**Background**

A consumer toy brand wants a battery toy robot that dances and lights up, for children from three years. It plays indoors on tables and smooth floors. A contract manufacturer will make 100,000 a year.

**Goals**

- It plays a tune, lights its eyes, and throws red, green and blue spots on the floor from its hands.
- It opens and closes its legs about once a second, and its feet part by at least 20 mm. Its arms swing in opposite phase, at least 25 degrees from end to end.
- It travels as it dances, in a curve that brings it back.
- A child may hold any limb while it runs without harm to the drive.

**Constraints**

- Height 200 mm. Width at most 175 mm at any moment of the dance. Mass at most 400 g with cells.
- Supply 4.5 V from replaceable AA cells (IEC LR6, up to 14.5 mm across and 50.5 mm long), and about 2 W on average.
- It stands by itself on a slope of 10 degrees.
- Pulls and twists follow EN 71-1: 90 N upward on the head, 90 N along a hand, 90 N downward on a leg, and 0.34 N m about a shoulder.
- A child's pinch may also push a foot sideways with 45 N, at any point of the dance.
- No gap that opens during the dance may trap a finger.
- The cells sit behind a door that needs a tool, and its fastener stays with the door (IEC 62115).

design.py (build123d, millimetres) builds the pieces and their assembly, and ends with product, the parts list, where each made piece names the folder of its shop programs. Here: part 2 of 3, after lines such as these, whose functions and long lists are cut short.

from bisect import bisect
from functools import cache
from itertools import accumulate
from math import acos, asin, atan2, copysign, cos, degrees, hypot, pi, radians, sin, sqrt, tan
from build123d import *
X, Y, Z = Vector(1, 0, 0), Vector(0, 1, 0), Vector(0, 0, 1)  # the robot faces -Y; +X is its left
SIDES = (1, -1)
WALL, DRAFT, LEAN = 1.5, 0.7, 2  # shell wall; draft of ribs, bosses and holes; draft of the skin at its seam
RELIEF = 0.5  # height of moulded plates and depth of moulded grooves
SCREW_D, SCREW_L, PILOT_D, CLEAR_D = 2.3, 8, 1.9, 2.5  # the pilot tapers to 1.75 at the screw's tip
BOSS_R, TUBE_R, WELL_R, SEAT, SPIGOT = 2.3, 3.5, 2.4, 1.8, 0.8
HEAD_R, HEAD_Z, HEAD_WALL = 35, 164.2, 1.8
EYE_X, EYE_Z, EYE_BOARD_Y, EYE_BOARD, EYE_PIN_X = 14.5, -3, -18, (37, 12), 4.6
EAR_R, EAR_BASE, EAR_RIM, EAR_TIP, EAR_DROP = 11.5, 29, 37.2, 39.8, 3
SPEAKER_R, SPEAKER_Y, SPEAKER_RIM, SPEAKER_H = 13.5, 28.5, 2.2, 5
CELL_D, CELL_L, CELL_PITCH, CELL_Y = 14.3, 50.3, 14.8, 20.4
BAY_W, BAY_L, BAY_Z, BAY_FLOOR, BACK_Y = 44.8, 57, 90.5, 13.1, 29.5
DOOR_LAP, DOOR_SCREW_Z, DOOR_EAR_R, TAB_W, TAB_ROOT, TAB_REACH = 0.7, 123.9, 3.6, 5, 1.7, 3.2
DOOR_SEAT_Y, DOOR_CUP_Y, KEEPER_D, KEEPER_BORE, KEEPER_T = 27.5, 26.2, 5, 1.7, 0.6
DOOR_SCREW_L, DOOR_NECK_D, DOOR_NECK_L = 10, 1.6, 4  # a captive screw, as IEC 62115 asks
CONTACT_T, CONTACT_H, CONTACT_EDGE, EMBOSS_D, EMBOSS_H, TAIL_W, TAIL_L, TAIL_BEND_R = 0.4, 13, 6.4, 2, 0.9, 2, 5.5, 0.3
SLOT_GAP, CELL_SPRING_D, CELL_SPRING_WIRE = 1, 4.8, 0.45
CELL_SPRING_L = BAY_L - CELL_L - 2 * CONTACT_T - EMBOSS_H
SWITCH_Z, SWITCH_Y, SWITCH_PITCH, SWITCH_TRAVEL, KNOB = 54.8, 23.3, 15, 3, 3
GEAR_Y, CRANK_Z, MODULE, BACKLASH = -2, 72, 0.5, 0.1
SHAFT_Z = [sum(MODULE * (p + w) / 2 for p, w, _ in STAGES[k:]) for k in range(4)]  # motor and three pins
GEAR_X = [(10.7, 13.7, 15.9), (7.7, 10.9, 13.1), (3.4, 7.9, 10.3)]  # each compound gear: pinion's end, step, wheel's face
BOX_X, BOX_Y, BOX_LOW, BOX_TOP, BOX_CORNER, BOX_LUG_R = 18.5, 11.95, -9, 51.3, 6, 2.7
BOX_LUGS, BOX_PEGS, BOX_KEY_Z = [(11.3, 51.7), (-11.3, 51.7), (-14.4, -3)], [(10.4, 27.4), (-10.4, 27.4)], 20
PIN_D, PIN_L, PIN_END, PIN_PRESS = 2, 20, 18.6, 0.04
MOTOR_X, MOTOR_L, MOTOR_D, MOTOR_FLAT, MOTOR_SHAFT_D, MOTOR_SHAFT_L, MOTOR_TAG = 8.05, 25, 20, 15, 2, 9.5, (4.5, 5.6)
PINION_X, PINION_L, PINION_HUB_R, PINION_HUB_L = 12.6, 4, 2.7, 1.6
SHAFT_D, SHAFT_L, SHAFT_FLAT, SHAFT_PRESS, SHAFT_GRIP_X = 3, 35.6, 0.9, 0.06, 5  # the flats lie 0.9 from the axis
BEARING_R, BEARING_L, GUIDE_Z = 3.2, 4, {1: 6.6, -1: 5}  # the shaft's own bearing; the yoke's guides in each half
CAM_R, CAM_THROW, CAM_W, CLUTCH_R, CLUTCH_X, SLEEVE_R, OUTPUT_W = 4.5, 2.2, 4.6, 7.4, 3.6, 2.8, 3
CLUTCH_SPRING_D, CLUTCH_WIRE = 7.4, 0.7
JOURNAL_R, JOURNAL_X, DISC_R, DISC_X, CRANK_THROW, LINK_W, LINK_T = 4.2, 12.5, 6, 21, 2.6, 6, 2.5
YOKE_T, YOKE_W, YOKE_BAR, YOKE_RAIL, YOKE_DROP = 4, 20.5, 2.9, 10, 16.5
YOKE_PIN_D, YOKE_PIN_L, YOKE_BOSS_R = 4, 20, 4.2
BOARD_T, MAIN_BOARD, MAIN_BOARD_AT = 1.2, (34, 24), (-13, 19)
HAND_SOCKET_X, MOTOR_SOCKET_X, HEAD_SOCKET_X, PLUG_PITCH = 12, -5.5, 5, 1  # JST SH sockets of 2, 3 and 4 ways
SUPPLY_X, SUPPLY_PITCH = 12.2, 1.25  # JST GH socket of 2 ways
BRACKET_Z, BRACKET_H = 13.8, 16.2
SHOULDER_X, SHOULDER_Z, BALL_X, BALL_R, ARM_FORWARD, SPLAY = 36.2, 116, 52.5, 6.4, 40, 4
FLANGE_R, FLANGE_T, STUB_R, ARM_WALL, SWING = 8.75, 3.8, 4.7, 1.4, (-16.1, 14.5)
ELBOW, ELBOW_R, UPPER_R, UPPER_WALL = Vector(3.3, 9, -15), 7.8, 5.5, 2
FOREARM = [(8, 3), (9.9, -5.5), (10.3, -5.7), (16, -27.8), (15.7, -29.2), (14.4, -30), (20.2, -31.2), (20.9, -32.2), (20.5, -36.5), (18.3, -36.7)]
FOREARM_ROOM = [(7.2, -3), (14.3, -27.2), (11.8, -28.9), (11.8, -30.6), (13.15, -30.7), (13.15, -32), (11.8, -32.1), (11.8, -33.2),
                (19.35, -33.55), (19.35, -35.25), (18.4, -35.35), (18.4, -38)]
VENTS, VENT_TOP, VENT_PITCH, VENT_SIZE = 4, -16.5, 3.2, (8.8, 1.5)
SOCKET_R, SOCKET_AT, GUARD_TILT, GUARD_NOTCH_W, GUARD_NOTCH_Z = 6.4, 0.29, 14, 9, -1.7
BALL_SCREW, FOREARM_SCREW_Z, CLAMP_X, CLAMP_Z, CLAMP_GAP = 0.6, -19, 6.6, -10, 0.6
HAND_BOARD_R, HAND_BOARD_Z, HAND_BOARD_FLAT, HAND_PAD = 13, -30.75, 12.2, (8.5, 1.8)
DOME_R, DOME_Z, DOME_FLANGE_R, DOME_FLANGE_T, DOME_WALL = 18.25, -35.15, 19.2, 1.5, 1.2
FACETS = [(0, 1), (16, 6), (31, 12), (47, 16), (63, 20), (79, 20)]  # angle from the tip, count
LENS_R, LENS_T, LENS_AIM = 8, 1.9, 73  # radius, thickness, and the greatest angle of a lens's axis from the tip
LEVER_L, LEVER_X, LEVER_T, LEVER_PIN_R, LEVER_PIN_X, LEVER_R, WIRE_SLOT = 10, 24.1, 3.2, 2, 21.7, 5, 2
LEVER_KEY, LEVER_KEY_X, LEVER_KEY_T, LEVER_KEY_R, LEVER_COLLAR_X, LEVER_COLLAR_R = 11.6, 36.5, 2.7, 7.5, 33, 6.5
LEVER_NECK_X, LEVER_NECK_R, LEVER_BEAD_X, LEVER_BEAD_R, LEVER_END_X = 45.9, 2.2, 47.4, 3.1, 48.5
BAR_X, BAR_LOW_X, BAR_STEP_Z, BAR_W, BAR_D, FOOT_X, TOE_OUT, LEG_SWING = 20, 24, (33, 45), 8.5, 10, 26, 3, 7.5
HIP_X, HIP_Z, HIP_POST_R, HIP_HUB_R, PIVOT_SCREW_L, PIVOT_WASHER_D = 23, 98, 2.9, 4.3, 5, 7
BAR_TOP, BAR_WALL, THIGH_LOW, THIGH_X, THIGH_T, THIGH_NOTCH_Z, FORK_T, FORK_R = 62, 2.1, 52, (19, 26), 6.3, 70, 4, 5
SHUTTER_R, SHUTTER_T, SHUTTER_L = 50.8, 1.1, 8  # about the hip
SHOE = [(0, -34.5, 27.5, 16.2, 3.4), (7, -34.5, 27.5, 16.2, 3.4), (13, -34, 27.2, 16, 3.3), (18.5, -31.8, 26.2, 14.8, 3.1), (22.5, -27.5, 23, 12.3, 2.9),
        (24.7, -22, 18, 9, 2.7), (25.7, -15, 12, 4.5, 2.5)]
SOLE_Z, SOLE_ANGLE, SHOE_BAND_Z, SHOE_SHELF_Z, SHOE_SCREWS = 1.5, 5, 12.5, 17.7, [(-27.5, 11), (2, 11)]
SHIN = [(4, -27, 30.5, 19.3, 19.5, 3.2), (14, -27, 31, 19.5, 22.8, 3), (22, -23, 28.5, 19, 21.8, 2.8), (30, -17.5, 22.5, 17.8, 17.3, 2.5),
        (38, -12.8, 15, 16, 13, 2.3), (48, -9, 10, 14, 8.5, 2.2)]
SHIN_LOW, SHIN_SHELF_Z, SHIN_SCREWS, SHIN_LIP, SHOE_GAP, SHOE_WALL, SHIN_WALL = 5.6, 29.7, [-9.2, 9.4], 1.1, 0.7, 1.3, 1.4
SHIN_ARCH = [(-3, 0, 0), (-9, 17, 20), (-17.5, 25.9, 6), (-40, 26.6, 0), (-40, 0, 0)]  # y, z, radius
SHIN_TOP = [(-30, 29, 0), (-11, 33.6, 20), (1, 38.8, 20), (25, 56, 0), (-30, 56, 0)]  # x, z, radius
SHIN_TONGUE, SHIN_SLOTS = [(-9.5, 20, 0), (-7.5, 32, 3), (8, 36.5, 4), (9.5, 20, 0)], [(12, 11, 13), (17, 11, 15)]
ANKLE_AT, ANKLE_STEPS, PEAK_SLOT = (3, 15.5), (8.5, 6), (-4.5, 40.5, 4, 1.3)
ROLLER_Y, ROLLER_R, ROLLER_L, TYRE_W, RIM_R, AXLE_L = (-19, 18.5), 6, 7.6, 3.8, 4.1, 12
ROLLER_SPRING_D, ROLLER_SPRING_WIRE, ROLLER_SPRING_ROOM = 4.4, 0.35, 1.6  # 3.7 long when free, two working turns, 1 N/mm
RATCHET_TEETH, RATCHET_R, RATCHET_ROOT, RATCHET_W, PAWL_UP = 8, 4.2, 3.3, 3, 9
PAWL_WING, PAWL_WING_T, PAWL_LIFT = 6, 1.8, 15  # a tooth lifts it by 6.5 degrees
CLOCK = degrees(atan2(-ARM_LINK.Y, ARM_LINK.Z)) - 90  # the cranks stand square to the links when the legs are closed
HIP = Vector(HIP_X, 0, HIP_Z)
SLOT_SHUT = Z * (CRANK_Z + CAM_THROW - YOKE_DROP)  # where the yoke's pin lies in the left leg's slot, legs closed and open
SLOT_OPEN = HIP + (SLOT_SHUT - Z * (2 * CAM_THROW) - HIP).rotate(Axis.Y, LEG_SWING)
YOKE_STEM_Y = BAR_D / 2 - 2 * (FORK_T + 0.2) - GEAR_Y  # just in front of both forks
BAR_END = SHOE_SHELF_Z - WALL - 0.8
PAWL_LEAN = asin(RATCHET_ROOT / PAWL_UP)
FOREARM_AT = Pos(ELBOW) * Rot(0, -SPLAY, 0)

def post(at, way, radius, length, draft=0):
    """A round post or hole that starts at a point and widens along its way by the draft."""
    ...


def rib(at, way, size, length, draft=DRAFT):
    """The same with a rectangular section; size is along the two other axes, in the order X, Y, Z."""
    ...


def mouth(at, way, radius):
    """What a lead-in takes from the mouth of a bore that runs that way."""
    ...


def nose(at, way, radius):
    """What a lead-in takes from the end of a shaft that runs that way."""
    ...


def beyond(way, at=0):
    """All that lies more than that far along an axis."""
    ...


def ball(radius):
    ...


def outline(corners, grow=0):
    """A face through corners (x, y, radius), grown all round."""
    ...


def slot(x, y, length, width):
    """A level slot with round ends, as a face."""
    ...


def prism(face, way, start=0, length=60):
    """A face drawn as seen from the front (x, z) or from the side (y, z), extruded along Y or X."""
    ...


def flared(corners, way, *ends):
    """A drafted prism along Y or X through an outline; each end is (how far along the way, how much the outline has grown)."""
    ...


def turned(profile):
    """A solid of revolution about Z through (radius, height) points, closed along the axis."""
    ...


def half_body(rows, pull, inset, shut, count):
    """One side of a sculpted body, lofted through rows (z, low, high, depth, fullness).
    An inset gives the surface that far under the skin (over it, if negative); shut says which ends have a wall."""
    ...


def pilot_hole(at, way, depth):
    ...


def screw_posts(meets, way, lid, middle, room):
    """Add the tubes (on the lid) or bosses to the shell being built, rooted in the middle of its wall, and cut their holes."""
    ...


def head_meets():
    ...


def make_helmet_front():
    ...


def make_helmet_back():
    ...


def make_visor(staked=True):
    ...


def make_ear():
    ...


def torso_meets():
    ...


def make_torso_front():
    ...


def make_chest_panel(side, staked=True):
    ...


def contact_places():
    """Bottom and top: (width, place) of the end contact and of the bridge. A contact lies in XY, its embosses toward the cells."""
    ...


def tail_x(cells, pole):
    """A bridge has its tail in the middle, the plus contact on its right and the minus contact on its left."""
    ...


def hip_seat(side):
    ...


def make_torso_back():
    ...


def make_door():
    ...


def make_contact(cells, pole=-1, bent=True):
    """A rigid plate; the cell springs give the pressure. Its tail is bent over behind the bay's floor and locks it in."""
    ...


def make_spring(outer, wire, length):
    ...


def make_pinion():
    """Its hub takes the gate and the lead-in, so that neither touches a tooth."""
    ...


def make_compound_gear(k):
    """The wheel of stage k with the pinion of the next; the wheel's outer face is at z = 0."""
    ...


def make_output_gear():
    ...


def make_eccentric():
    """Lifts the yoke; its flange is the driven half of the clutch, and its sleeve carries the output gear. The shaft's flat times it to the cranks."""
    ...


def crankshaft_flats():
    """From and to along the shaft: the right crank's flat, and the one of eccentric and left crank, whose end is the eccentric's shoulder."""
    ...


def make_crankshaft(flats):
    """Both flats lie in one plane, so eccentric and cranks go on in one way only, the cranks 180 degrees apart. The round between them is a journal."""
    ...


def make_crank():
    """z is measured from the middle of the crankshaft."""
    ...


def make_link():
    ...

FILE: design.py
def yoke_pin_seat():
    """Where the steel pin bottoms in the yoke."""
    return Vector(0, BAR_D / 2 - GEAR_Y - YOKE_PIN_L, -YOKE_DROP)


def yoke_bore():
    return post(yoke_pin_seat(), Y, (YOKE_PIN_D - PIN_PRESS) / 2, 2 * YOKE_PIN_L) + mouth((0, YOKE_STEM_Y, -YOKE_DROP), -Y, YOKE_PIN_D / 2)


def make_yoke():
    """The eccentric runs in its window. A long boss holds the steel pin that runs in the slots of both leg bars."""
    window, half, boss_end = CAM_R + 0.1, YOKE_W / 2, yoke_pin_seat() - Y * 1.3
    body = [(half, YOKE_RAIL, 0.6), (-half, YOKE_RAIL, 0.6), (-half, -YOKE_DROP, 0), (YOKE_STEM_Y, -YOKE_DROP, 0),
            (YOKE_STEM_Y, 0.9 - YOKE_RAIL, 2), (half, -YOKE_RAIL, 0.6)]
    with BuildPart() as yoke:
        with BuildSketch(Plane.YZ):
            add(outline(body))
            SlotCenterToCenter(2 * CAM_THROW + 0.3, 2 * window, mode=Mode.SUBTRACT)
            with Locations((0, window + YOKE_BAR + 2.5)):  # clears the boss of the third gear's pin
                Circle(2.5, mode=Mode.SUBTRACT)
        extrude(amount=YOKE_T / 2, both=True)
        add(post(boss_end, Y, YOKE_BOSS_R, YOKE_STEM_Y - boss_end.Y))
        add(yoke_bore(), mode=Mode.SUBTRACT)
    return yoke.part


def gearbox_body(side, inset):
    """Half the gearbox as a drafted solid; it is open at the bottom."""
    low = BOX_LOW - 3 * inset
    corners = [(BOX_Y, low, 0), (BOX_Y, BOX_TOP, BOX_CORNER), (-BOX_Y, BOX_TOP, BOX_CORNER), (-BOX_Y, low, 0)]
    return flared(corners, X * side, *((x, -inset - x * tan(radians(DRAFT))) for x in (0, BOX_X - inset)))


def board_pocket(side):
    y, z = MAIN_BOARD_AT
    return rib((side * (MAIN_BOARD[0] / 2 + 0.1), y - BOARD_T / 2, z), X * -side, (BOARD_T + 0.15, MAIN_BOARD[1] + 0.2), MAIN_BOARD[0] / 2 + 0.1, 0)


def board_bracket(side):
    """The bracket that an edge of the main board slides into from above, with the room between it and the seam."""
    return rib((0, MAIN_BOARD_AT[0] - 0.1, BRACKET_Z), X * side, (4.8, BRACKET_H), BOX_X, 0)


def pin_cores():
    return [post((PIN_END - PIN_L - 1.3, 0, z), -X, 1.1, BOX_X, DRAFT) for z in SHAFT_Z[1:]]


def gearbox_half(side):
    """What both halves have: tray, crank bearing, yoke guides, screw lugs, key, and a bracket for the main board."""
    way, floor = X * side, BOX_X - WALL
    with BuildPart() as half:
        add(gearbox_body(side, 0))
        for y, z in BOX_LUGS:
            add(post((0, y, z), way, BOX_LUG_R, 7.8 if side > 0 else SEAT, -DRAFT))
            add(rib((0, y - copysign(1.6, y), z - 1.6 * (z > 0)), way, (3, 3), 7.8 if side > 0 else SEAT, -DRAFT))
        add(rib((0, BOX_Y, BOX_KEY_Z), way, (2.4, 2.1), BOX_X - 1, -DRAFT))
        add(board_bracket(side) - rib(-way, way, (2 * BOX_Y + 20, 200), floor - 0.5, 0))
        add(rib((0, 0.5 - BOX_Y, BRACKET_Z), way, (1.1, BRACKET_H - 0.5), floor))
        add([gearbox_body(side, WALL), board_pocket(side)], mode=Mode.SUBTRACT)
        add([post((0, *peg), way, 1.5, floor + 0.5, DRAFT) & gearbox_body(side, WALL / 2) for peg in BOX_PEGS])
        add(post(way * (floor - 1.5), way, JOURNAL_R + 1.5, 2))
        add([post(way * 10, way, JOURNAL_R + 0.1, 10), mouth(way * BOX_X, -way, JOURNAL_R + 0.1)], mode=Mode.SUBTRACT)
        for y in SIDES:
            add([rib((side * (YOKE_T / 2 + 0.15), y * (YOKE_W / 2 - 0.4), z * GUIDE_Z[side]), way, (2.4, 1.2), floor - 1.5) for z in SIDES])
        for y, z in BOX_LUGS:
            add(pilot_hole((0, y, z), way, 6.8) if side > 0 else post((0, y, z), way, CLEAR_D / 2, 3), mode=Mode.SUBTRACT)
    return half.part


def bearing_core(grow=0):
    """The room of the right crank's journal, and the bore that leads from it to the shaft's own bearing."""
    face = CAM_W / 2 + 0.2
    return [post(X * -BOX_X, X, JOURNAL_R + 0.1 + grow, BOX_X - JOURNAL_X + 0.3 + grow, -DRAFT * 0.7),
            post(X * -(face + BEARING_L), -X, SHAFT_D / 2 + 0.2 + grow, JOURNAL_X, DRAFT)]


def make_gearbox_right():
    """Holds the motor's back, and the gear pins in three long bosses that are cored from outside.
    The crankshaft's own bearing stands next to the eccentric: it centres the shaft before the cranks are on, and takes the push of forced legs."""
    floor, face = BOX_X - WALL, CAM_W / 2 + 0.2
    with BuildPart() as box:
        add(gearbox_half(-1))
        add([post(X * -face, -X, BEARING_R, JOURNAL_X - face, DRAFT), post(X * (1.8 - JOURNAL_X), -X, JOURNAL_R + 1.5, floor - JOURNAL_X + 2, DRAFT)])
        # An upright web, and two shelves that tie it to the front and back walls
        add(rib((-face, 0, (SHAFT_Z[3] - GUIDE_Z[-1]) / 2), -X, (1.4, SHAFT_Z[3] + GUIDE_Z[-1]), floor - face + 0.3))
        add([rib((-face, 0, side * GUIDE_Z[-1]), -X, (YOKE_W, 1.2), floor - face + 0.3) for side in SIDES])
        add([*bearing_core(), post(X * -face, -X, SHAFT_D / 2 + 0.05, BEARING_L), mouth(X * -face, -X, SHAFT_D / 2 + 0.05)], mode=Mode.SUBTRACT)
        for z, (end, _, _) in zip(SHAFT_Z[1:], GEAR_X):
            add(post((end - 0.15, 0, z), -X, 2.05, floor + end + 0.3, DRAFT))
            add(post((PIN_END - PIN_L - 0.05, 0, z), X, PIN_D / 2, PIN_L, DRAFT), mode=Mode.SUBTRACT)
        add(pin_cores(), mode=Mode.SUBTRACT)
        add(post((-floor, 0, SHAFT_Z[0]), -X, 5.05, 3), mode=Mode.SUBTRACT)  # rear boss of a 130 motor
        add([rib((-floor, side * MOTOR_TAG[0], SHAFT_Z[0] + MOTOR_TAG[1]), -X, (3, 3), 3, 0) for side in SIDES], mode=Mode.SUBTRACT)
        # Two ribs on the motor's flat take its torque
        flat = SHAFT_Z[0] + MOTOR_FLAT / 2
        add([rib((-1, side * 5.5, flat + 1.75), -X, (1.2, 3), floor) & gearbox_body(-1, WALL / 2) for side in SIDES])
        add([post((0, *peg), X, 0.6, 1.5) for peg in BOX_PEGS])
    return box.part


def make_gearbox_left():
    """Holds the motor's nose in an open collar, and the gear pins in blind holes behind half bosses."""
    floor = BOX_X - WALL
    with BuildPart() as box:
        add(gearbox_half(1))
        nose = Vector(MOTOR_X + 0.05, 0, SHAFT_Z[0])
        add(post(nose, X, 4.3, floor - MOTOR_X + 0.3, DRAFT) - post(nose, X, 3.08, floor, -DRAFT) - beyond(-Z, 1.4 - SHAFT_Z[0]))  # front boss of a 130 motor
        add(post((floor, 0, SHAFT_Z[0]), X, 1.5, 3), mode=Mode.SUBTRACT)
        for k, (z, (_, _, face)) in enumerate(zip(SHAFT_Z[1:], GEAR_X)):
            add(post((face + 0.15, 0, z), X, 2.1, floor - face + 0.3, DRAFT) - beyond(Z, z + (0.3 if k else 3)))
            add(post((BOX_X, 0, z), X, 2.1, 1.2))
            add(post((PIN_END + 0.05, 0, z), -X, PIN_D / 2, PIN_L, DRAFT), mode=Mode.SUBTRACT)
        add([post((0, *peg), X, 0.65, 2) for peg in BOX_PEGS], mode=Mode.SUBTRACT)
    return box.part


def lever_disc(low, high, radius):
    """A drafted disc on the shoulder's axis; x is measured from the robot's middle."""
    return Plane.YZ * turned([(LEVER_R - 0.5, low), (radius, low + 0.12), (radius, high - 0.12), (LEVER_R - 0.5, high)])


def lever_key():
    """Two of its flats stand square to either arm's seam, so that torque doesn't prise the halves apart."""
    y, z = (LEVER_KEY / 2 / part(radians(ARM_FORWARD)) for part in (sin, cos))
    return prism(outline([(y, 0, 0), (0, z, 0), (-y, 0, 0), (0, -z, 0)]), X) & lever_disc(LEVER_KEY_X, LEVER_KEY_X + LEVER_KEY_T, LEVER_KEY_R)


def lever_shank(play):
    """It takes the bending in the arm's stub. The bead behind its neck takes a pull only, so both have more play."""
    r = STUB_R - ARM_WALL - 0.06
    return Plane.YZ * turned([(r + 1 + play, LEVER_KEY_X + LEVER_KEY_T - 0.5), (r + play, SHOULDER_X + FLANGE_T + 3.3), (r + play, LEVER_NECK_X - 0.05 + play),
                              (LEVER_NECK_R + 3 * play, LEVER_NECK_X + play), (LEVER_NECK_R + 3 * play, LEVER_BEAD_X - 3 * play),
                              (LEVER_BEAD_R + 3 * play, LEVER_BEAD_X + 0.05 - 3 * play), (LEVER_BEAD_R + 3 * play, LEVER_END_X + 10 * play)])


def make_lever():
    """Shoulder journal with its lever. A collar takes a pull on the arm; the hand's leads are laid in an open slot, with their plug on."""
    with BuildPart() as lever:
        with BuildSketch(Plane.YZ.offset(LEVER_X)):
            add(outline([(5.8, 0, 0), (5.7, 5.7, 5.5), (-3, 5.7, 5), (-LEVER_L - 3, 1.9, 2.4), (-LEVER_L - 3, -1.9, 2.4), (-3, -5.7, 5), (5.7, -5.7, 5.5)]))
        extrude(amount=LEVER_T, dir=X)
        # Both faces are drafted from the middle
        faces = [(LEVER_X + x, z, 0) for x, z in ((0, 0), (0.1, 7), (LEVER_T - 0.1, 7), (LEVER_T, 0), (LEVER_T - 0.1, -7), (0.1, -7))]
        add(prism(outline(faces), Y, -30), mode=Mode.INTERSECT)
        add(post((LEVER_PIN_X, -LEVER_L, 0), X, LEVER_PIN_R, LEVER_X - LEVER_PIN_X + 1))
        add([post(X * (LEVER_X + 1), X, LEVER_R, LEVER_KEY_X - LEVER_X - 0.5), lever_key(), lever_disc(LEVER_COLLAR_X - 1.8, LEVER_COLLAR_X, LEVER_COLLAR_R)])
        add(lever_shank(0))
        add([wire_slot(), nose((LEVER_PIN_X, -LEVER_L, 0), X, LEVER_PIN_R)], mode=Mode.SUBTRACT)
    return lever.part


def wire_slot():
    """It opens in the middle of one of the key's flats, away from the corners that bear the torque."""
    return Rot(-ARM_FORWARD, 0, 0) * rib((LEVER_END_X + 0.5, 0, 4.1), -X, (WIRE_SLOT - 0.2, 10), LEVER_END_X, 0.6)


# ---------------------------------------------------------------- arms

def along_arm():
    return Plane((0, 0, 0), x_dir=ELBOW.cross(X).cross(ELBOW), z_dir=ELBOW)


def upper_arm(inset):
    """Ball, sleeve and elbow, or the room that far under them."""
    sleeve = [(UPPER_R, 0), (UPPER_R + 0.5, 6.5), (UPPER_R + 1.1, 7.5), (ELBOW_R - 0.1, ELBOW.length)]
    return ball(BALL_R - inset).fuse(along_arm() * turned([(r - inset, z) for r, z in sleeve]), Pos(ELBOW) * ball(ELBOW_R - inset))


@cache
def arm_room():
    """The hollow of an arm, with the grooves and flats that hold the lever's key, the hand board and the dome."""
    flats = outline([(y, side * (LEVER_KEY / 2 + play), 0) for side in SIDES for y, play in ((9 * side, 0), (0, 0.12), (-9 * side, 0))])
    key = Pos(X * -BALL_X) * (prism(flats, X) & lever_disc(LEVER_KEY_X - 0.5, LEVER_KEY_X + LEVER_KEY_T + 0.06, LEVER_KEY_R + 0.1))
    board_flat = rib((0, HAND_BOARD_FLAT + 0.1, HAND_BOARD_Z - BOARD_T / 2), Y, (20, 1.6), 3, 0)
    dome_flat = rib((0, DOME_R + 0.35, DOME_Z + DOME_FLANGE_T / 2), Y, (20, 2), 3, 0)
    forearm = turned(FOREARM_ROOM) - board_flat - dome_flat
    return upper_arm(UPPER_WALL).fuse(Pos(ELBOW) * ball(ELBOW_R - ARM_WALL), FOREARM_AT * forearm, key, Pos(X * -BALL_X) * lever_shank(0.06))


def arm_back_side():
    """All that lies behind the arm's seam, which follows the bend of the elbow."""
    seam = outline([(0, 80, 0), (0, 0, 0), (ELBOW.Y, ELBOW.Z, 0), (ELBOW.Y, -120, 0), (80, -120, 0), (80, 80, 0)])
    stub = outline([(-80, 0.4, 0), (-3.6, 0.4, 0), (-3.6, -3.6, 0), (-5.6, -5.6, 0), (-5.6, -9.6, 0), (-80, -9.6, 0)])  # here it stays on the shoulder's axis
    return prism(seam, X, -80, 160) + prism(stub, Y, 0, 10)


def arm_meets():
    return [Vector(BALL_SCREW, SPIGOT + 1, BALL_SCREW), (FOREARM_AT * Pos(0, SPIGOT + 1, FOREARM_SCREW_Z)).position]


@cache
def arm_skin():
    flange = SHOULDER_X + 0.3 - BALL_X
    stub = [(LEVER_R, 0), (FLANGE_R, 0.12), (FLANGE_R, FLANGE_T - 0.9), (FLANGE_R - 0.6, FLANGE_T - 0.1),
            (STUB_R + 0.9, FLANGE_T + 0.3), (STUB_R, FLANGE_T + 3), (STUB_R, -flange)]
    # The rims of the ball's socket and of the forearm stand higher on the outer side, and the forearm's is notched in front
    guard = Rot(0, -GUARD_TILT, 0) * turned([(5, 0.9), (50, -7), (50, -60)])
    socket = along_arm() * turned([(SOCKET_R, 0), (ELBOW_R - 0.05, ELBOW.length)])
    notch = flared([(x * GUARD_NOTCH_W / 2, GUARD_NOTCH_Z + z, 1) for x, z in ((1, 0), (1.5, 8), (-1.5, 8), (-1, 0))], -Y, (2, 0), (12, 0.3))
    vents = [prism(slot(0, VENT_TOP - k * VENT_PITCH, *VENT_SIZE), -Y) - turned([(r - 0.7, z) for r, z in FOREARM[2:4]]) for k in range(VENTS)]
    with BuildPart() as arm:
        add(upper_arm(0))
        add(Plane.YZ.offset(flange) * turned(stub))
        add(socket & Pos(ELBOW * SOCKET_AT + Z * -0.9) * guard)
        add(FOREARM_AT * (turned(FOREARM) & guard).cut(notch, *vents))
    return arm.part


def make_arm(side, back):
    seam = arm_back_side()
    middle = upper_arm(ARM_WALL / 2) + FOREARM_AT * turned([(r - 0.8, z) for r, z in ((8.9, -2), *FOREARM[2:4])])
    with BuildPart() as half:
        add(arm_skin())
        add(arm_room(), mode=Mode.SUBTRACT)
        # Ribs on both halves pinch the hand's leads, so that the solder joints take no pull
        clamp = rib((CLAMP_X + 0.6, 0, CLAMP_Z), Y if back else -Y, (6, 1.2), 12) - rib((CLAMP_X, -CLAMP_GAP / 2, CLAMP_Z), Y, (2, 3), CLAMP_GAP, 0)
        add(FOREARM_AT * clamp & middle)
        add(seam, mode=Mode.INTERSECT if back else Mode.SUBTRACT)
        screw_posts(arm_meets(), Y, back, middle, arm_room() + ball(BALL_R - ARM_WALL))
        if side < 0:
            mirror(about=Plane.YZ, mode=Mode.REPLACE)
    return half.part


def facets():
    """The turn of each facet about the dome's axis, and its angle from the tip."""
    return [((k + ring / 2) * 360 / count, angle) for ring, (angle, count) in enumerate(FACETS) for k in range(count)]


def facet_way(turn, angle):
    return (-Z).rotate(Axis.Y, angle).rotate(Axis.Z, turn)


def make_dome():
    """A honeycomb of flat facets, with a convex lens behind each. Its focal length of 14 mm throws each lamp on the floor as a small spot."""
    radius = DOME_R - 0.35
    outside = post(Z * 0.5, -Z, DOME_R - 0.03, DOME_R + 2, -DRAFT)
    room = post(Z * 3, -Z, radius - DOME_WALL + 0.1, DOME_R + 5, -DRAFT)
    for turn, angle in facets():
        way, axis = facet_way(turn, angle), facet_way(turn, min(angle, LENS_AIM))  # the rim's lenses look down, so that they leave the core
        outside = outside.split(Plane(way * radius, z_dir=way), keep=Keep.BOTTOM)
        room -= Solid.make_sphere(LENS_R, Plane(way * (radius - LENS_T) + axis * LENS_R, x_dir=axis, z_dir=Y.rotate(Axis.Z, turn)))
    with BuildPart() as dome:
        add(outside)
        add(post((0, 0, 0), Z, DOME_FLANGE_R, DOME_FLANGE_T) - beyond(Y, DOME_R + 0.25))  # the flat keys it in the cuff
        add(room, mode=Mode.SUBTRACT)
    return dome.part


# ---------------------------------------------------------------- legs

def fork_face(side):
    """The back of a leg's fork; the right one lies in front of the left."""
    return BAR_D / 2 - (FORK_T + 0.2) * (side < 0)


def bar_outline(top):
    """The bar as seen from the front. It steps outward below the torso, so that the closed shins leave room for a finger."""
    inner, outer, step, (low, high) = BAR_X - BAR_W / 2, BAR_X + BAR_W / 2, BAR_LOW_X - BAR_X, BAR_STEP_Z
    return [(inner, top, 0), (inner, high, 0), (inner + step, low, 0), (inner + step, BAR_END, 0),
            (outer + step, BAR_END, 0), (outer + step, low, 0), (outer, high, 0), (outer, top, 0)]


def bar_cores():
    """The hollows that are open to the back: of the bar, of its joint with the thigh, and the hub's bore."""
    width, depth = BAR_W - 2 * BAR_WALL, BAR_D - BAR_WALL
    return [flared(bar_outline(THIGH_LOW), -Y, (-BAR_D / 2, -BAR_WALL), (depth - BAR_D / 2, -BAR_WALL - depth * tan(radians(DRAFT)))),
            rib((BAR_X, BAR_D / 2 + THIGH_T, (THIGH_LOW + BAR_TOP) / 2), -Y, (width, BAR_TOP - THIGH_LOW - 2 * BAR_WALL), depth + THIGH_T, -DRAFT),
            post((HIP_X, BAR_D / 2, HIP_Z), Y, HIP_POST_R + 0.1, THIGH_T, DRAFT)]


def thigh_groove(grow=0):
    return rib((sum(THIGH_X) / 2 - 0.2, BAR_D / 2, (BAR_TOP + HIP_Z) / 2 - 2.2), Y, (2.2 + grow, HIP_Z - BAR_TOP - 6 + grow), THIGH_T - BAR_WALL + grow / 2, -DRAFT)


def fork_slot(radius):
    """Corners round the way of the yoke's pin. The slot's far end stops a leg that is pulled open."""
    along = (SLOT_OPEN - SLOT_SHUT).normalized()
    ends, up = (SLOT_SHUT - along * (radius + 0.3), SLOT_OPEN + along * (radius + 0.2)), along.cross(Y) * -radius
    return [(p.X, p.Z, 0.95 * radius) for p in (ends[0] + up, ends[1] + up, ends[1] - up, ends[0] - up)]


def shutter(inset=0):
    """Swings about the hip just over the end of the torso's notch, so that no gap opens for a finger when the leg spreads."""
    back, inner = HIP + Y * (BAR_D / 2), BAR_X - BAR_W / 2
    ring = post(back, -Y, SHUTTER_R - inset, BAR_D, -DRAFT / 2) - post(back, -Y, SHUTTER_R - SHUTTER_T + inset, BAR_D, DRAFT / 2)
    return ring & rib((inner + (1 - SHUTTER_L) / 2, back.Y, HIP_Z - SHUTTER_R), -Y, (SHUTTER_L + 1, 12), BAR_D, -DRAFT)


def make_leg_bar(side):
    """The bar carries the foot. Its thigh hangs on the hip post behind the crank, and the yoke's pin works its slotted fork."""
    back, inner, outer = BAR_D / 2, BAR_X - BAR_W / 2, BAR_X + BAR_W / 2
    thigh = [(THIGH_X[0], HIP_Z, 0), (THIGH_X[0], BAR_TOP, 0), (inner, BAR_TOP, 0), (inner, THIGH_LOW, 0), (outer, THIGH_LOW, 0),
             (THIGH_X[1], BAR_TOP - 2, 0), (THIGH_X[1] - 0.7, HIP_Z, 0)]
    face, slope = fork_face(side), FORK_T * tan(radians(DRAFT))
    shutter_z = [HIP_Z - sqrt((SHUTTER_R - 0.5) ** 2 - (HIP_X - x) ** 2) for x in (inner - SHUTTER_L + 1, inner + 1)]
    fork = [(inner + 1, BAR_TOP - 0.4, 0), (SLOT_SHUT.X, SLOT_SHUT.Z + FORK_R, 10), *fork_slot(FORK_R)[1:3], (SLOT_SHUT.X + 1, SLOT_SHUT.Z - FORK_R + 0.1, 3),
            (inner - SHUTTER_L + 1, shutter_z[0], 0), (inner + 1, shutter_z[1], 0)]
    with BuildPart() as bar:
        add(flared(bar_outline(BAR_TOP), -Y, (-back, 0), (BAR_D - back, -BAR_D * tan(radians(DRAFT)))))
        # Thigh, hub, fork, shutter, and collars above and below the shelves of shoe and shin
        add([flared(thigh, Y, (back, 0), (back + THIGH_T, -0.1)), post((HIP_X, back, HIP_Z), Y, HIP_HUB_R, THIGH_T, -DRAFT)])
        add([flared(fork, -Y, (-face, 0), (FORK_T - face, -slope)), shutter()])
        add(flared(fork_slot(YOKE_PIN_D / 2 + 0.1), -Y, (-face, 0), (FORK_T - face - 0.5, slope), (FORK_T - face, 0.5)), mode=Mode.SUBTRACT)
        for shelf in (SHOE_SHELF_Z, SHIN_SHELF_Z):
            add([rib((BAR_LOW_X, back, shelf + way * (WALL + 0.1)), -Y, (BAR_W + 2.6, WALL), BAR_D, -DRAFT) for way in SIDES])
        add([*bar_cores(), thigh_groove(), mouth(HIP + Y * (back + THIGH_T), -Y, HIP_POST_R + 0.15)], mode=Mode.SUBTRACT)
        if side < 0:
            mirror(about=Plane.YZ, mode=Mode.REPLACE)
    return bar.part


def bar_seat(way):
    """The opening in shoe and shin that grips the bar, which stands square while the foot is toed out."""
    at = Rot(0, 0, -TOE_OUT) * Pos(BAR_LOW_X - FOOT_X, 0, 0)
    flats = at * rib(Z * (BAR_END - 1), Z, (BAR_W + 0.04, 20), 40, 0)
    return flats & rib((way.X * 8, at.position.Y, 35), -way, (BAR_D + 0.4, 50), 16)


def under_sole(half, inset):
    """The sole rises toward its inner edge, so that it clears the floor when the leg leans."""
    rise, z = 30 * tan(radians(SOLE_ANGLE if half < 0 else 1)), SOLE_Z + inset
    return prism(outline([(-30 * half, z - rise, 0), (30 * half, z + rise, 0), (30 * half, -10, 0), (-30 * half, -10, 0)]), Y, -50, 100)


@cache
def shoe_body(half, inset=0):
    """The outer (1) or inner (-1) side of the shoe."""
    return half_body(SHOE, X * half, inset, (False, True), 18) - under_sole(half, inset)


def roller_windows(way):
    return [rib(Vector(0, y, ROLLER_R - 2) + way * (ROLLER_R + 0.5), -way, (ROLLER_L + 0.25, 8), ROLLER_R + 2) for y in ROLLER_Y]


def shoe_meets():
    return [Vector(-SPIGOT, y, z) for y, z in SHOE_SCREWS]


def make_shoe(side, half):
    way, middle, room = X * half, shoe_body(half, RELIEF), shoe_body(half, SHOE_WALL)
    with BuildPart() as shoe:
        add(shoe_body(half))
        add((shoe_body(half, -RELIEF) - under_sole(half, 0.05)) & rib(-way, way, (100, 2 * SHOE_BAND_Z), 30, -DRAFT))
        add([room, beyond(-way)], mode=Mode.SUBTRACT)
        behind_band = rib(-way, way, (100, 2 * (SHOE_BAND_Z - SHOE_WALL)), 30, -DRAFT) - under_sole(half, SHOE_WALL)
        add(shoe_body(half, SHOE_WALL - RELIEF) & behind_band, mode=Mode.SUBTRACT)
        # Ribs with half bearings for the pawls and blind ones for the axles, and the shelf that holds the bar
        for y in ROLLER_Y:
            add([rib((0, y + s * (ROLLER_L / 2 + 0.8), 9), way, (1.2, 18), 20) & middle for s in SIDES])
            add([rib((0, y + s * AXLE_L / 2, ROLLER_R), way, (2.2, 4), 20) & middle for s in SIDES])
        if half == side:  # a rib over each pawl's wing stops it long before it could fall over centre
            wing = PAWL_WING * sin(radians(PAWL_LIFT)) + PAWL_WING_T / 2 * cos(radians(PAWL_LIFT))
            add([rib((0, y, ROLLER_R + PAWL_UP + wing + 5.05), way, (1.2, 10), 20) & middle for y in ROLLER_Y])
        add(rib((0, sum(ROLLER_Y) / 2, SHOE_SHELF_Z), way, (ROLLER_Y[1] - ROLLER_Y[0] - ROLLER_L - 1.6, WALL), 20) & middle)
        screw_posts(shoe_meets(), -X, half < 0, middle, room)
        for y in ROLLER_Y:
            add([post((0, y - AXLE_L / 2 - 0.15, z), Y, PIN_D / 2 + 0.1, AXLE_L + 0.3) for z in (ROLLER_R, ROLLER_R + PAWL_UP)], mode=Mode.SUBTRACT)
        add([bar_seat(way), *roller_windows(way)], mode=Mode.SUBTRACT)
        if side < 0:
            mirror(about=Plane.YZ, mode=Mode.REPLACE)
    return shoe.part


@cache
def shin_body(half, inset=0):
    return half_body([(z, front, back, outer if half > 0 else inner, n) for z, front, back, inner, outer, n in SHIN], X * half, inset, (False, False), 14)


def shin_arch(half, grow, draft):
    """The arch over the toe, drafted along the pull."""
    return flared(SHIN_ARCH, X * half, *((x, grow + x * tan(radians(draft))) for x in (-2, 30)))


def shin_trims(half):
    """What is cut from the shin's bell: the slanted top and the bottom."""
    return [prism(outline(SHIN_TOP), Y, -40, 80), rib(X * -half, X * half, (100, 2 * SHIN_LOW), 40, 1)]

def shin_meets():
    return [Vector(-SPIGOT, y, SHIN_SHELF_Z) for y in SHIN_SCREWS]


def make_shin(side, half):
    way, middle, room = X * half, shin_body(half, WALL / 2), shin_body(half, SHIN_WALL)
    with BuildPart() as shin:
        add(shin_body(half))
        add(prism(outline(SHIN_TONGUE), -Y, 2) & shin_body(half, -0.25))
        if half < 0:
            add([prism(slot(y, z, length, 1.6), -X, 2) - shin_body(half, 0.45) for z, y, length in SHIN_SLOTS], mode=Mode.SUBTRACT)
        else:  # a stepped boss on the ankle, hollowed behind, and a slot under the peak
            add([post((2, *ANKLE_AT), X, radius, 30) & shin_body(half, -k * RELIEF) for k, radius in enumerate(ANKLE_STEPS, 1)])
            add(post((2, *ANKLE_AT), X, ANKLE_STEPS[1] + 0.5, 30) & shin_body(half, SHIN_WALL - RELIEF), mode=Mode.SUBTRACT)
            add(prism(slot(*PEAK_SLOT), X, 2) - shin_body(half, 0.45), mode=Mode.SUBTRACT)
        # Along the arch the wall turns in and closes on the shoe
        add([room - shin_arch(half, SHIN_LIP, DRAFT * 3), shin_arch(half, 0, DRAFT), beyond(-way)], mode=Mode.SUBTRACT)
        add(shoe_body(half, -SHOE_GAP), mode=Mode.SUBTRACT)
        add(rib(Z * SHIN_SHELF_Z, way, (60, WALL), 25) & middle)
        screw_posts(shin_meets(), -X, half < 0, middle, room)
        add([bar_seat(way), *shin_trims(half)], mode=Mode.SUBTRACT)
        if side < 0:
            mirror(about=Plane.YZ, mode=Mode.REPLACE)
    return shin.part


def make_roller():
    """Ratchet, flange and ribbed rim along Z; the pawl lets it turn one way only, and a spring sunk in the rim's end makes it drag."""
    step = 360 / RATCHET_TEETH
    teeth = [Vector(r, 0).rotate(Axis.Z, -(degrees(PAWL_LEAN) - 3 + k * step)) for k in range(RATCHET_TEETH) for r in (RATCHET_R, RATCHET_ROOT)]
    with BuildPart() as roller:
        extrude(outline([(p.X, p.Y, 0) for p in teeth]), amount=RATCHET_W, dir=Z)
        add(post(Z * RATCHET_W, Z, RIM_R + 0.7, ROLLER_L - RATCHET_W - TYRE_W))
        add(post(Z * (ROLLER_L - TYRE_W), Z, RIM_R, TYRE_W, -DRAFT))
        with PolarLocations(RIM_R - 0.25, 8):
            add(post(Z * (ROLLER_L - TYRE_W), Z, 0.5, TYRE_W - 0.8, -2))
        Hole(PIN_D / 2 + 0.1)
        seat = Z * (ROLLER_L - ROLLER_SPRING_ROOM)
        add([post(seat, Z, ROLLER_SPRING_D / 2 + 0.15, ROLLER_SPRING_ROOM + 1, DRAFT), mouth(seat, -Z, PIN_D / 2 + 0.1),
             nose(Z * ROLLER_L, -Z, RIM_R - 0.05)], mode=Mode.SUBTRACT)
    return roller.part


def make_tyre():
    """Stretched over the ribs of the rim."""
    with BuildPart() as tyre:
        with BuildSketch():
            Circle(ROLLER_R)
            Circle(RIM_R - 0.15, mode=Mode.SUBTRACT)
        extrude(amount=TYRE_W - 0.2)
    return tyre.part


def make_pawl():
    """Hangs from its pivot, tangent to the ratchet; the weight of its wing holds it in."""
    reach = PAWL_UP * cos(PAWL_LEAN)
    with BuildPart() as pawl:
        with BuildSketch():
            Polygon((-0.3, 0), (1.4, 0), (1.1, reach), (0.03, reach), align=None, rotation=-degrees(PAWL_LEAN))
        extrude(amount=RATCHET_W - 0.4, dir=Z)
        add([post((0, 0, 0), Z, 1.6, ROLLER_L, -DRAFT), post(Z * -1.6, Z, PIN_D / 2, ROLLER_L + 3.2)])
        add(rib(X * (PAWL_WING / 2), Z, (PAWL_WING, PAWL_WING_T), ROLLER_L - 0.4, -DRAFT))
    return pawl.part


# ---------------------------------------------------------------- boards

def make_main_board():
    with BuildPart() as board:
        with BuildSketch():
            Rectangle(*MAIN_BOARD)
        extrude(amount=BOARD_T)
    return board.part


def make_eye_board():
    with BuildPart() as board:
        with BuildSketch():
            Rectangle(*EYE_BOARD)
            Circle(CLEAR_D / 2, mode=Mode.SUBTRACT)
            with Locations((EYE_PIN_X, 0)):
                Circle(0.8, mode=Mode.SUBTRACT)
        extrude(amount=BOARD_T)
    return board.part


def make_hand_board():
    with BuildPart() as board:
        with BuildSketch():
            Circle(HAND_BOARD_R)
            with Locations((0, -HAND_BOARD_FLAT - 5)):
                Rectangle(30, 10, mode=Mode.SUBTRACT)
        extrude(amount=BOARD_T)
    return board.part


# ---------------------------------------------------------------- bought parts

def make_screw(d, length, flange=0):
    """Pan-head tapping screw with a cross recess; flange is the diameter of a washer head."""
    with BuildPart() as screw:
        add(turned([(0.1 * d, -length), (d / 2, 0.8 * d - length), (d / 2, 0), (0.95 * d, 0), (0.95 * d, 0.48 * d), (0.63 * d, 0.83 * d)]))
        if flange:
            add(post((0, 0, 0), Z, flange / 2, 0.6))
        add([rib(Z * d, -Z, size, 0.6 * d, -3) for size in ((d, 0.3 * d), (0.3 * d, d))], mode=Mode.SUBTRACT)
    return screw.part


def make_door_screw():
    """Necked under its head, where the keeper sits."""
    with BuildPart() as screw:
        add(make_screw(SCREW_D, DOOR_SCREW_L))
        add(post((0, 0, 0), -Z, SCREW_D, DOOR_NECK_L) - post((0, 0, 0), -Z, DOOR_NECK_D / 2, DOOR_NECK_L), mode=Mode.SUBTRACT)
    return screw.part


def make_dowel(d, length):
    with BuildPart() as dowel:
        Cylinder(d / 2, length, align=(Align.CENTER, Align.CENTER, Align.MIN))
        chamfer(dowel.edges().filter_by(GeomType.CIRCLE), d / 10)
    return dowel.part


def make_keeper():
    """A retaining washer: the door screw is driven through it, and it then lies on the neck, 0.3 a side behind the thread."""
    with BuildPart() as washer:
        with BuildSketch():
            Circle(KEEPER_D / 2)
            Circle(KEEPER_BORE / 2, mode=Mode.SUBTRACT)
        extrude(amount=KEEPER_T)
    return washer.part


def make_motor_case():
    """130 size: 20 x 15 x 25, with bosses of 6 and 10 and two solder tags; the front face is at z = 0."""
    with BuildPart() as case:
        with BuildSketch():
            Circle(MOTOR_D / 2)
            Rectangle(MOTOR_FLAT, MOTOR_D, mode=Mode.INTERSECT)
        extrude(amount=-MOTOR_L)
        add([post((0, 0, 0), Z, 3, 1.6), post(Z * -MOTOR_L, -Z, 5, 2)])
        add([rib((-MOTOR_TAG[1], side * MOTOR_TAG[0], -MOTOR_L), -Z, (1.6, 0.4), 3.2, 0) for side in SIDES])
        add(post(Z * -MOTOR_L, Z, MOTOR_SHAFT_D / 2 + 0.02, MOTOR_L + 2), mode=Mode.SUBTRACT)
    return case.part


def make_motor_shaft():
    """Its end is knurled for the pinion."""
    with BuildPart() as shaft:
        add(post(Z * (0.1 - MOTOR_L), Z, MOTOR_SHAFT_D / 2, MOTOR_L + MOTOR_SHAFT_L - 0.1))
    return shaft.part


def make_speaker():
    with BuildPart() as speaker:
        add(turned([(SPEAKER_R, 0), (SPEAKER_R, SPEAKER_RIM), (7, SPEAKER_RIM + 0.6), (7, SPEAKER_H)]))
        add(turned([(SPEAKER_R - 1.5, 0), (5, 1.2)]), mode=Mode.SUBTRACT)
        add([rib((side * 2, -10, SPEAKER_RIM), Z, (2, 2), 0.8, 0) for side in SIDES])
    return speaker.part


def make_switch_case():
    """SS12F15 pattern; its mounting face is at z = 0."""
    with BuildPart() as case:
        add([rib((0, 0, 0), -Z, (19.5, 5.6), 0.5, 0), rib((0, 0, 0), -Z, (11, 5.6), 5.5, 0)])
        add([rib((k * 3, 0, -5.5), -Z, (1.2, 0.5), 3, 0) for k in (-1, 0, 1)])
        add(rib((0, 0, 0), -Z, (KNOB + SWITCH_TRAVEL, KNOB + 0.1), 3, 0), mode=Mode.SUBTRACT)
        with GridLocations(SWITCH_PITCH, 0, 2, 1):
            Hole(1.1)
    return case.part


def make_switch_knob():
    with BuildPart() as knob:
        add(rib(Z * -2.95, Z, (KNOB, KNOB), 11, 0))
    return knob.part


def make_cell():
    with BuildPart() as cell:
        add(turned([(6.75, 0), (CELL_D / 2, 0.5), (CELL_D / 2, 48.6), (6.75, 49.1), (2.55, 49.1), (2.55, CELL_L)]))
    return cell.part


# ---------------------------------------------------------------- places

def facing(at, way, x_dir=None):
    return Plane(Vector(at), x_dir=x_dir, z_dir=way).location


def on_shaft(x, z=0):
    """The place of a gear: its axis along X, its own x pointing down."""
    return facing((x, GEAR_Y, CRANK_Z + z), X, -Z)


def seated(frame, meets, way):
    return [frame * facing(meet + way * SEAT, way) for meet in meets]


def flipped(points, side):
    return [Vector(side * p.X, p.Y, p.Z) for p in points]


def spot(place, *point):
    return (place * Pos(*point)).position


HEAD, GEARBOX = Pos(Z * HEAD_Z), Pos(0, GEAR_Y, CRANK_Z)
MOTOR = on_shaft(MOTOR_X, SHAFT_Z[0])
CRANK = {side: on_shaft(0) * Rot(0, 0, CLOCK) * Rot(0, 90 - 90 * side, 0) for side in SIDES}
CRANK_PIN = {side: spot(CRANK[side], CRANK_THROW, 0, DISC_X + 0.2) for side in SIDES}
LEVER_PIN = {side: Vector(CRANK_PIN[side].X, -LEVER_L, SHOULDER_Z) for side in SIDES}
ARM = {side: Pos(side * BALL_X, 0, SHOULDER_Z) * Rot(-ARM_FORWARD, 0, 0) for side in SIDES}
HAND = {side: ARM[side] * Pos(side * ELBOW.X, ELBOW.Y, ELBOW.Z) * Rot(0, -side * SPLAY, 0) for side in SIDES}
FOOT = {side: Pos(X * (side * FOOT_X)) * Rot(0, 0, side * TOE_OUT) for side in SIDES}
ROLLERS = [FOOT[side] * facing((0, y - ROLLER_L / 2, ROLLER_R), Y, X) for side in SIDES for y in ROLLER_Y]
PAWLS = [Pos(Z * PAWL_UP) * place for place in ROLLERS]
MAIN_BOARD_PLACE = GEARBOX * facing((0, *MAIN_BOARD_AT), -Y, X)
EYE_BOARD_PLACE = HEAD * facing((0, EYE_BOARD_Y + BOARD_T, EYE_Z), -Y, X)
SPEAKER = HEAD * facing(Y * SPEAKER_Y, -Y, X)
SWITCH = facing((0, SWITCH_Y, SWITCH_Z), Y, X)
END_CONTACTS, BRIDGES = ([end[k][1] for end in contact_places()] for k in (0, 1))
CELLS = [facing((k * CELL_PITCH, CELL_Y, BAY_Z - way * (BAY_L / 2 - CONTACT_T - CELL_SPRING_L)), Z * way) for k, way in ((-1, -1), (0, 1), (1, -1))]
EYE_PAD = (-8.5, 1.8)


# ---------------------------------------------------------------- leads

WIRE_D, WIRE_BEND, OVER_BOX = 0.8, 3.4, CRANK_Z + BOX_TOP + 0.7


def lead(colour, points, arm=None, first=0):
    """A wire through corner points, which it rounds. From point `first` on it moves with that arm."""
    points, through = [Vector(p) for p in points], []
    for k, point in enumerate(points):
        body = arm if arm and k >= first else "torso"
        legs = [b - a for a, b in zip(points[max(k - 1, 0):k + 1], points[max(k - 1, 0) + 1:k + 2])]
        ways = [leg.normalized() for leg in legs]
        if len(legs) == 1:
            through.append([body, point, ways[0]])
            continue
        reach = min(max(WIRE_BEND * tan(radians(ways[0].get_angle(ways[1])) / 2), 1), *(0.48 * leg.length for leg in legs))
        through += [[body, point - ways[0] * reach, ways[0]], [body, point + ways[1] * reach, ways[1]]]
    return {"d": WIRE_D, "finish": f"{colour} plastic", "through": through}


def from_socket(socket_x, pitches, lane):
    """From a contact so many pitches off the middle of a plug on the main board's upper edge, up the gearbox and onto its top."""
    plug = spot(MAIN_BOARD_PLACE, socket_x + pitches * PLUG_PITCH, MAIN_BOARD[1] / 2 - 1.5, BOARD_T + 1.4)
    return [plug, plug + Z * 5, (lane, plug.Y + 1.6, plug.Z + 13), (lane, plug.Y + 1.6, OVER_BOX)]


def leads():
    out = []
    for pole, colour in zip(SIDES, ("red", "black")):
        e = pole / 2
        tag = spot(MOTOR, -MOTOR_TAG[1], pole * MOTOR_TAG[0], -MOTOR_L - 2.4)
        out.append(lead(colour, [*from_socket(MOTOR_SOCKET_X, pole, -11 + e), (-11 + e, tag.Y, OVER_BOX + 0.9), (tag.X, tag.Y, OVER_BOX + 1.8), tag]))
        pad = spot(EYE_BOARD_PLACE, EYE_PAD[0], pole * EYE_PAD[1], 0)
        out.append(lead(colour, [*from_socket(HEAD_SOCKET_X, e - 1, -7 + e), (-7 + e, -7 - e, OVER_BOX), (-2 + e, -1 - e, OVER_BOX), (-2 + e, -1 - e, HEAD_Z - 22),
                                 pad + Y * 9, pad]))
        pad = spot(SPEAKER, pole * 2, -10, SPEAKER_RIM + 0.8)
        out.append(lead(colour, [*from_socket(HEAD_SOCKET_X, e + 1, 10 + e), (10 + e, -4 + e, OVER_BOX), (2 + e, 2 + e, OVER_BOX), (2 + e, 2 + e, HEAD_Z - 22),
                                 pad - Y * 10, pad]))
        for side, arm in zip(SIDES, ("left arm", "right arm")):
            # Over the gearbox, along the shoulder's axis, past the arm's screw posts and through its clamp
            y, pad = -side * e, (side * HAND_PAD[0], pole * HAND_PAD[1])
            way = [*from_socket(side * HAND_SOCKET_X, e, side * 14.5 + e), (side * 12.5 + e, y, OVER_BOX),
                   (side * (BOX_X + 1.8), y, OVER_BOX + 0.5), (side * (BOX_X + 1.8), y, SHOULDER_Z)]
            clamp = [(side * CLAMP_X + e, 0, CLAMP_Z + dz) for dz in (2.5, -2.5)]
            shoulder = [spot(ARM[side], side * -3.3, y, 0), spot(ARM[side], side * -1.2, y - 0.1, -3.2)]
            forearm = [(side * 4.6, y, -3.2), *clamp, (*pad, -21), (*pad, HAND_BOARD_Z)]
            out.append(lead(colour, [*way, *shoulder, *(spot(HAND[side], *point) for point in forearm)], arm, len(way)))
    plus, minus = (spot(place, tail_x(1, pole), BAY_FLOOR - CELL_Y - WALL - CONTACT_T, -3) for pole, place in zip(SIDES, END_CONTACTS))
    pins = [spot(SWITCH, k * 3, 0, -8.3) for k in (1, 0)]
    inlet = [spot(MAIN_BOARD_PLACE, SUPPLY_X + e * SUPPLY_PITCH, 1.5 - MAIN_BOARD[1] / 2, BOARD_T + 1.4) for e in (-0.5, 0.5)]
    out.append(lead("red", [plus, (plus.X + 2, 7.5, plus.Z - 3), (0, 7.5, SWITCH_Z), pins[1]]))
    out.append(lead("red", [pins[0], (pins[0].X, 8, SWITCH_Z), (2, 8, 46), (2, -8, 46), (8, -14, 51), (inlet[0].X, inlet[0].Y, 60), inlet[0]]))
    out.append(lead("black", [minus, (minus.X + 2, 7.5, OVER_BOX + 1), (17.4, 3, OVER_BOX + 1.9), (17.4, -15.2, OVER_BOX), (17.6, -15.2, 112),
                              (17.8, -18.8, 102), (17.8, -18.8, 74), (inlet[1].X, inlet[1].Y, 74), inlet[1]]))
    return out


# ---------------------------------------------------------------- bodies, joints and order of the limbs


def copies(name, *numbers):
    return [f"{name}-{n}" for n in numbers]


def put(names, way=None, travel=0, **more):
    return {"put": [names] if isinstance(names, str) else names, **({"from": way, "travel": travel} if way else {}), **more}


def toward(place, way):
    return (place * Pos(way)).position - place.position


def limb_steps(side):
    """The left (1) or right (-1) arm and leg are built aside; n numbers the copies that both sides have."""
    hand, n = ("Left", "Right")[side < 0], 1 + (side < 0)
    back, inward, along = toward(ARM[side], Y), toward(FOOT[side], X * -side), toward(FOOT[side], Y)
    wheels = [{"group": f"roller {k}", "steps": [put(f"Roller-{k}"), put(f"Tyre-{k}", along, 6), put(f"Roller spring-{k}", along, 6), put(f"Axle-{k}", along, 14)]} for k in (2 * n - 1, 2 * n)]
    arm = [put(f"{hand} arm front-1"), put([f"Shoulder lever-{n}", f"Hand board-{n}", f"Dome-{n}"], back, 45), put(f"{hand} arm back-1", back, 45),
           put(copies("Arm screw", 2 * n - 1, 2 * n), back, 25)]
    ratchets = [put(copies("Pawl", 2 * n - 1, 2 * n), inward, 16), *(put(f"@roller {k}", inward, 16) for k in (2 * n - 1, 2 * n))]
    leg = [put(f"{hand} shoe outer-1"), *ratchets[::side],
           put(f"{hand} leg bar-1", inward, 20), put(f"{hand} shoe inner-1", inward, 25), put(copies("Shoe screw", 2 * n - 1, 2 * n), inward, 25),
           put(f"{hand} shin outer-1", -inward, 25), put(f"{hand} shin inner-1", inward, 25), put(copies("Shin screw", 2 * n - 1, 2 * n), inward, 25)]
    return [{"group": f"{hand.lower()} arm", "steps": arm}, *wheels, {"group": f"{hand.lower()} leg", "steps": leg}]


def limb_bodies(side):
    hand, n = ("Left", "Right")[side < 0], 1 + (side < 0)
    name, both = hand.lower(), (2 * n - 1, 2 * n)
    return {f"{name} link": [f"Arm link-{n}"],
            f"{name} arm": [f"{hand} arm front-1", f"{hand} arm back-1", f"Shoulder lever-{n}", f"Hand board-{n}", f"Dome-{n}", *copies("Arm screw", *both)],
            f"{name} leg": [f"{hand} leg bar-1", *(f"{hand} {part} {half}-1" for part in ("shoe", "shin") for half in ("outer", "inner")),
                            *copies("Shoe screw", *both), *copies("Shin screw", *both), *copies("Axle", *both)],
            **{f"roller {k}": [f"Roller-{k}", f"Tyre-{k}", f"Roller spring-{k}"] for k in both}, **{f"pawl {k}": [f"Pawl-{k}"] for k in both}}


def hinge(name, on, moves, at, axis, **more):
    return {"name": name, "type": "hinge", "on": on, "moves": moves, "at": at, "axis": axis, **more}


def limb_joints(side):
    name, n = ("left", "right")[side < 0], 1 + (side < 0)
    joints = [hinge(f"{name} link", "crank", f"{name} link", CRANK_PIN[side], X),
              hinge(f"{name} shoulder", "torso", f"{name} arm", (side * SHOULDER_X, 0, SHOULDER_Z), X, range=SWING),
              hinge(f"{name} hip", "torso", f"{name} leg", hip_seat(side) + Y * (THIGH_T / 2), Y * -side, range=[0, LEG_SWING])]
    for k in (2 * n - 1, 2 * n):
        roller, pawl = ROLLERS[k - 1], PAWLS[k - 1]
        joints += [hinge(f"roller {k}", f"{name} leg", f"roller {k}", spot(roller, 0, 0, ROLLER_L / 2), toward(roller, Z)),
                   hinge(f"pawl {k}", f"{name} leg", f"pawl {k}", spot(pawl, 0, 0, ROLLER_L / 2), toward(pawl, -Z), range=[0, PAWL_LIFT])]
    return joints


def moulded(folder, colour="white", material="ABS", **more):
    return {"folder": folder, "material": material, "finish": colour if colour == "clear" else f"{colour} plastic", **more}


BLUE, NAVY, POM = "#1420c8", "#15143f", "acetal (POM)"
MOTOR_NAME = "DC motor 130 size 4.5 V 0.6 A stall 8600 rpm with knurled shaft"

if __name__ == "__main__":
    screw, small_screw, pivot_screw = make_screw(SCREW_D, SCREW_L), make_screw(2, 5), make_screw(SCREW_D, PIVOT_SCREW_L, PIVOT_WASHER_D)
    ear, crank, link, lever, dome, hand_board = make_ear(), make_crank(), make_link(), make_lever(), make_dome(), make_hand_board()
    roller, tyre, pawl, axle = make_roller(), make_tyre(), make_pawl(), make_dowel(PIN_D, AXLE_L)
    roller_spring = make_spring(ROLLER_SPRING_D, ROLLER_SPRING_WIRE, ROLLER_SPRING_ROOM + 0.15)
    gear_pin, cell = make_dowel(PIN_D, PIN_L), make_cell()
    bridge, cell_spring = make_contact(2), make_spring(CELL_SPRING_D, CELL_SPRING_WIRE, CELL_SPRING_L)
    assembly = Compound(children=[
        Location() * make_torso_back(),  # Torso back-1
        Location() * make_torso_front(),  # Torso front-1
        Location() * make_chest_panel(1),  # Left chest panel-1
        Location() * make_chest_panel(-1),  # Right chest panel-1
        *[place * screw for place in seated(Location(), torso_meets(), Y)],  # Torso screw
        Location() * make_door(),  # Battery door-1
        facing((0, DOOR_SEAT_Y, DOOR_SCREW_Z), Y) * make_door_screw(),  # Door screw-1
        facing((0, DOOR_CUP_Y, DOOR_SCREW_Z), -Y) * make_keeper(),  # Keeper washer-1
        END_CONTACTS[0] * make_contact(1, 1),  # Plus contact-1
        END_CONTACTS[1] * make_contact(1, -1),  # Minus contact-1
        *[place * bridge for place in BRIDGES],  # Bridge contact
        *[place * Pos(Z * -CELL_SPRING_L) * cell_spring for place in CELLS],  # Cell spring
        *[place * cell for place in CELLS],  # Cell
        SWITCH * make_switch_case(),  # Switch case-1
        SWITCH * Pos(X * (SWITCH_TRAVEL / 2)) * make_switch_knob(),  # Switch knob-1
        *[SWITCH * facing((side * SWITCH_PITCH / 2, 0, -0.5), -Z) * small_screw for side in SIDES],  # Switch screw
        HEAD * make_helmet_front(),  # Helmet front-1
        HEAD * make_helmet_back(),  # Helmet back-1
        HEAD * make_visor(),  # Visor-1
        *[HEAD * Rot(0, 0, 90 - 90 * side) * Rot(0, EAR_DROP, 0) * ear for side in SIDES],  # Ear
        EYE_BOARD_PLACE * make_eye_board(),  # Eye board-1
        EYE_BOARD_PLACE * Rot(180, 0, 0) * screw,  # Eye board screw-1
        SPEAKER * make_speaker(),  # Speaker-1
        *[place * screw for place in seated(HEAD, head_meets(), Y)],  # Helmet screw
        GEARBOX * make_gearbox_right(),  # Gearbox right-1
        GEARBOX * make_gearbox_left(),  # Gearbox left-1
        *[place * screw for place in seated(GEARBOX, [Vector(0, y, z) for y, z in BOX_LUGS], -X)],  # Gearbox screw
        MAIN_BOARD_PLACE * make_main_board(),  # Main board-1
        MOTOR * make_motor_case(),  # Motor case-1
        MOTOR * make_motor_shaft(),  # Motor shaft-1
        on_shaft(PINION_X, SHAFT_Z[0]) * make_pinion(),  # Pinion-1
        *[on_shaft(PIN_END - PIN_L, z) * gear_pin for z in SHAFT_Z[1:]],  # Gear pin
        on_shaft(GEAR_X[0][2], SHAFT_Z[1]) * make_compound_gear(0),  # First gear-1
        on_shaft(GEAR_X[1][2], SHAFT_Z[2]) * make_compound_gear(1),  # Second gear-1
        on_shaft(GEAR_X[2][2], SHAFT_Z[3]) * make_compound_gear(2),  # Third gear-1
        on_shaft(CLUTCH_X) * make_output_gear(),  # Output gear-1
        on_shaft(0) * make_eccentric(),  # Eccentric-1
        on_shaft(CLUTCH_X + OUTPUT_W) * make_spring(CLUTCH_SPRING_D, CLUTCH_WIRE, JOURNAL_X - CLUTCH_X - OUTPUT_W),  # Clutch spring-1
        CRANK[1] * make_crankshaft(crankshaft_flats()),  # Crankshaft-1
        *[CRANK[side] * crank for side in SIDES],  # Crank
        *[facing(CRANK_PIN[side], X * side, LEVER_PIN[side] - CRANK_PIN[side]) * link for side in SIDES],  # Arm link
        *[CRANK[side] * Pos(CRANK_THROW, 0, DISC_X + LINK_T + 0.4) * pivot_screw for side in SIDES],  # Link screw
        GEARBOX * Pos(Z * CAM_THROW) * make_yoke(),  # Yoke-1
        GEARBOX * facing(yoke_pin_seat() + Z * CAM_THROW, Y) * make_dowel(YOKE_PIN_D, YOKE_PIN_L),  # Yoke pin-1
        *[Pos(Z * SHOULDER_Z) * Rot(0, 90 - 90 * side, 0) * lever for side in SIDES],  # Shoulder lever
        ARM[1] * make_arm(1, False),  # Left arm front-1
        ARM[1] * make_arm(1, True),  # Left arm back-1
        ARM[-1] * make_arm(-1, False),  # Right arm front-1
        ARM[-1] * make_arm(-1, True),  # Right arm back-1
        *[place * screw for side in SIDES for place in seated(ARM[side], flipped(arm_meets(), side), Y)],  # Arm screw
        *[HAND[side] * Pos(Z * HAND_BOARD_Z) * Rot(180, 0, 0) * hand_board for side in SIDES],  # Hand board
        *[HAND[side] * Pos(Z * DOME_Z) * dome for side in SIDES],  # Dome
        *[facing(hip_seat(side), -Y) * pivot_screw for side in SIDES],  # Hip screw
        Location() * make_leg_bar(1),  # Left leg bar-1
        Location() * make_leg_bar(-1),  # Right leg bar-1
        FOOT[1] * make_shoe(1, 1),  # Left shoe outer-1
        FOOT[1] * make_shoe(1, -1),  # Left shoe inner-1
        FOOT[-1] * make_shoe(-1, 1),  # Right shoe outer-1
        FOOT[-1] * make_shoe(-1, -1),  # Right shoe inner-1
        *[place * screw for side in SIDES for place in seated(FOOT[side], flipped(shoe_meets(), side), X * -side)],  # Shoe screw
        FOOT[1] * make_shin(1, 1),  # Left shin outer-1
        FOOT[1] * make_shin(1, -1),  # Left shin inner-1
        FOOT[-1] * make_shin(-1, 1),  # Right shin outer-1
        FOOT[-1] * make_shin(-1, -1),  # Right shin inner-1
        *[place * screw for side in SIDES for place in seated(FOOT[side], flipped(shin_meets(), side), X * -side)],  # Shin screw
        *[place * roller for place in ROLLERS],  # Roller
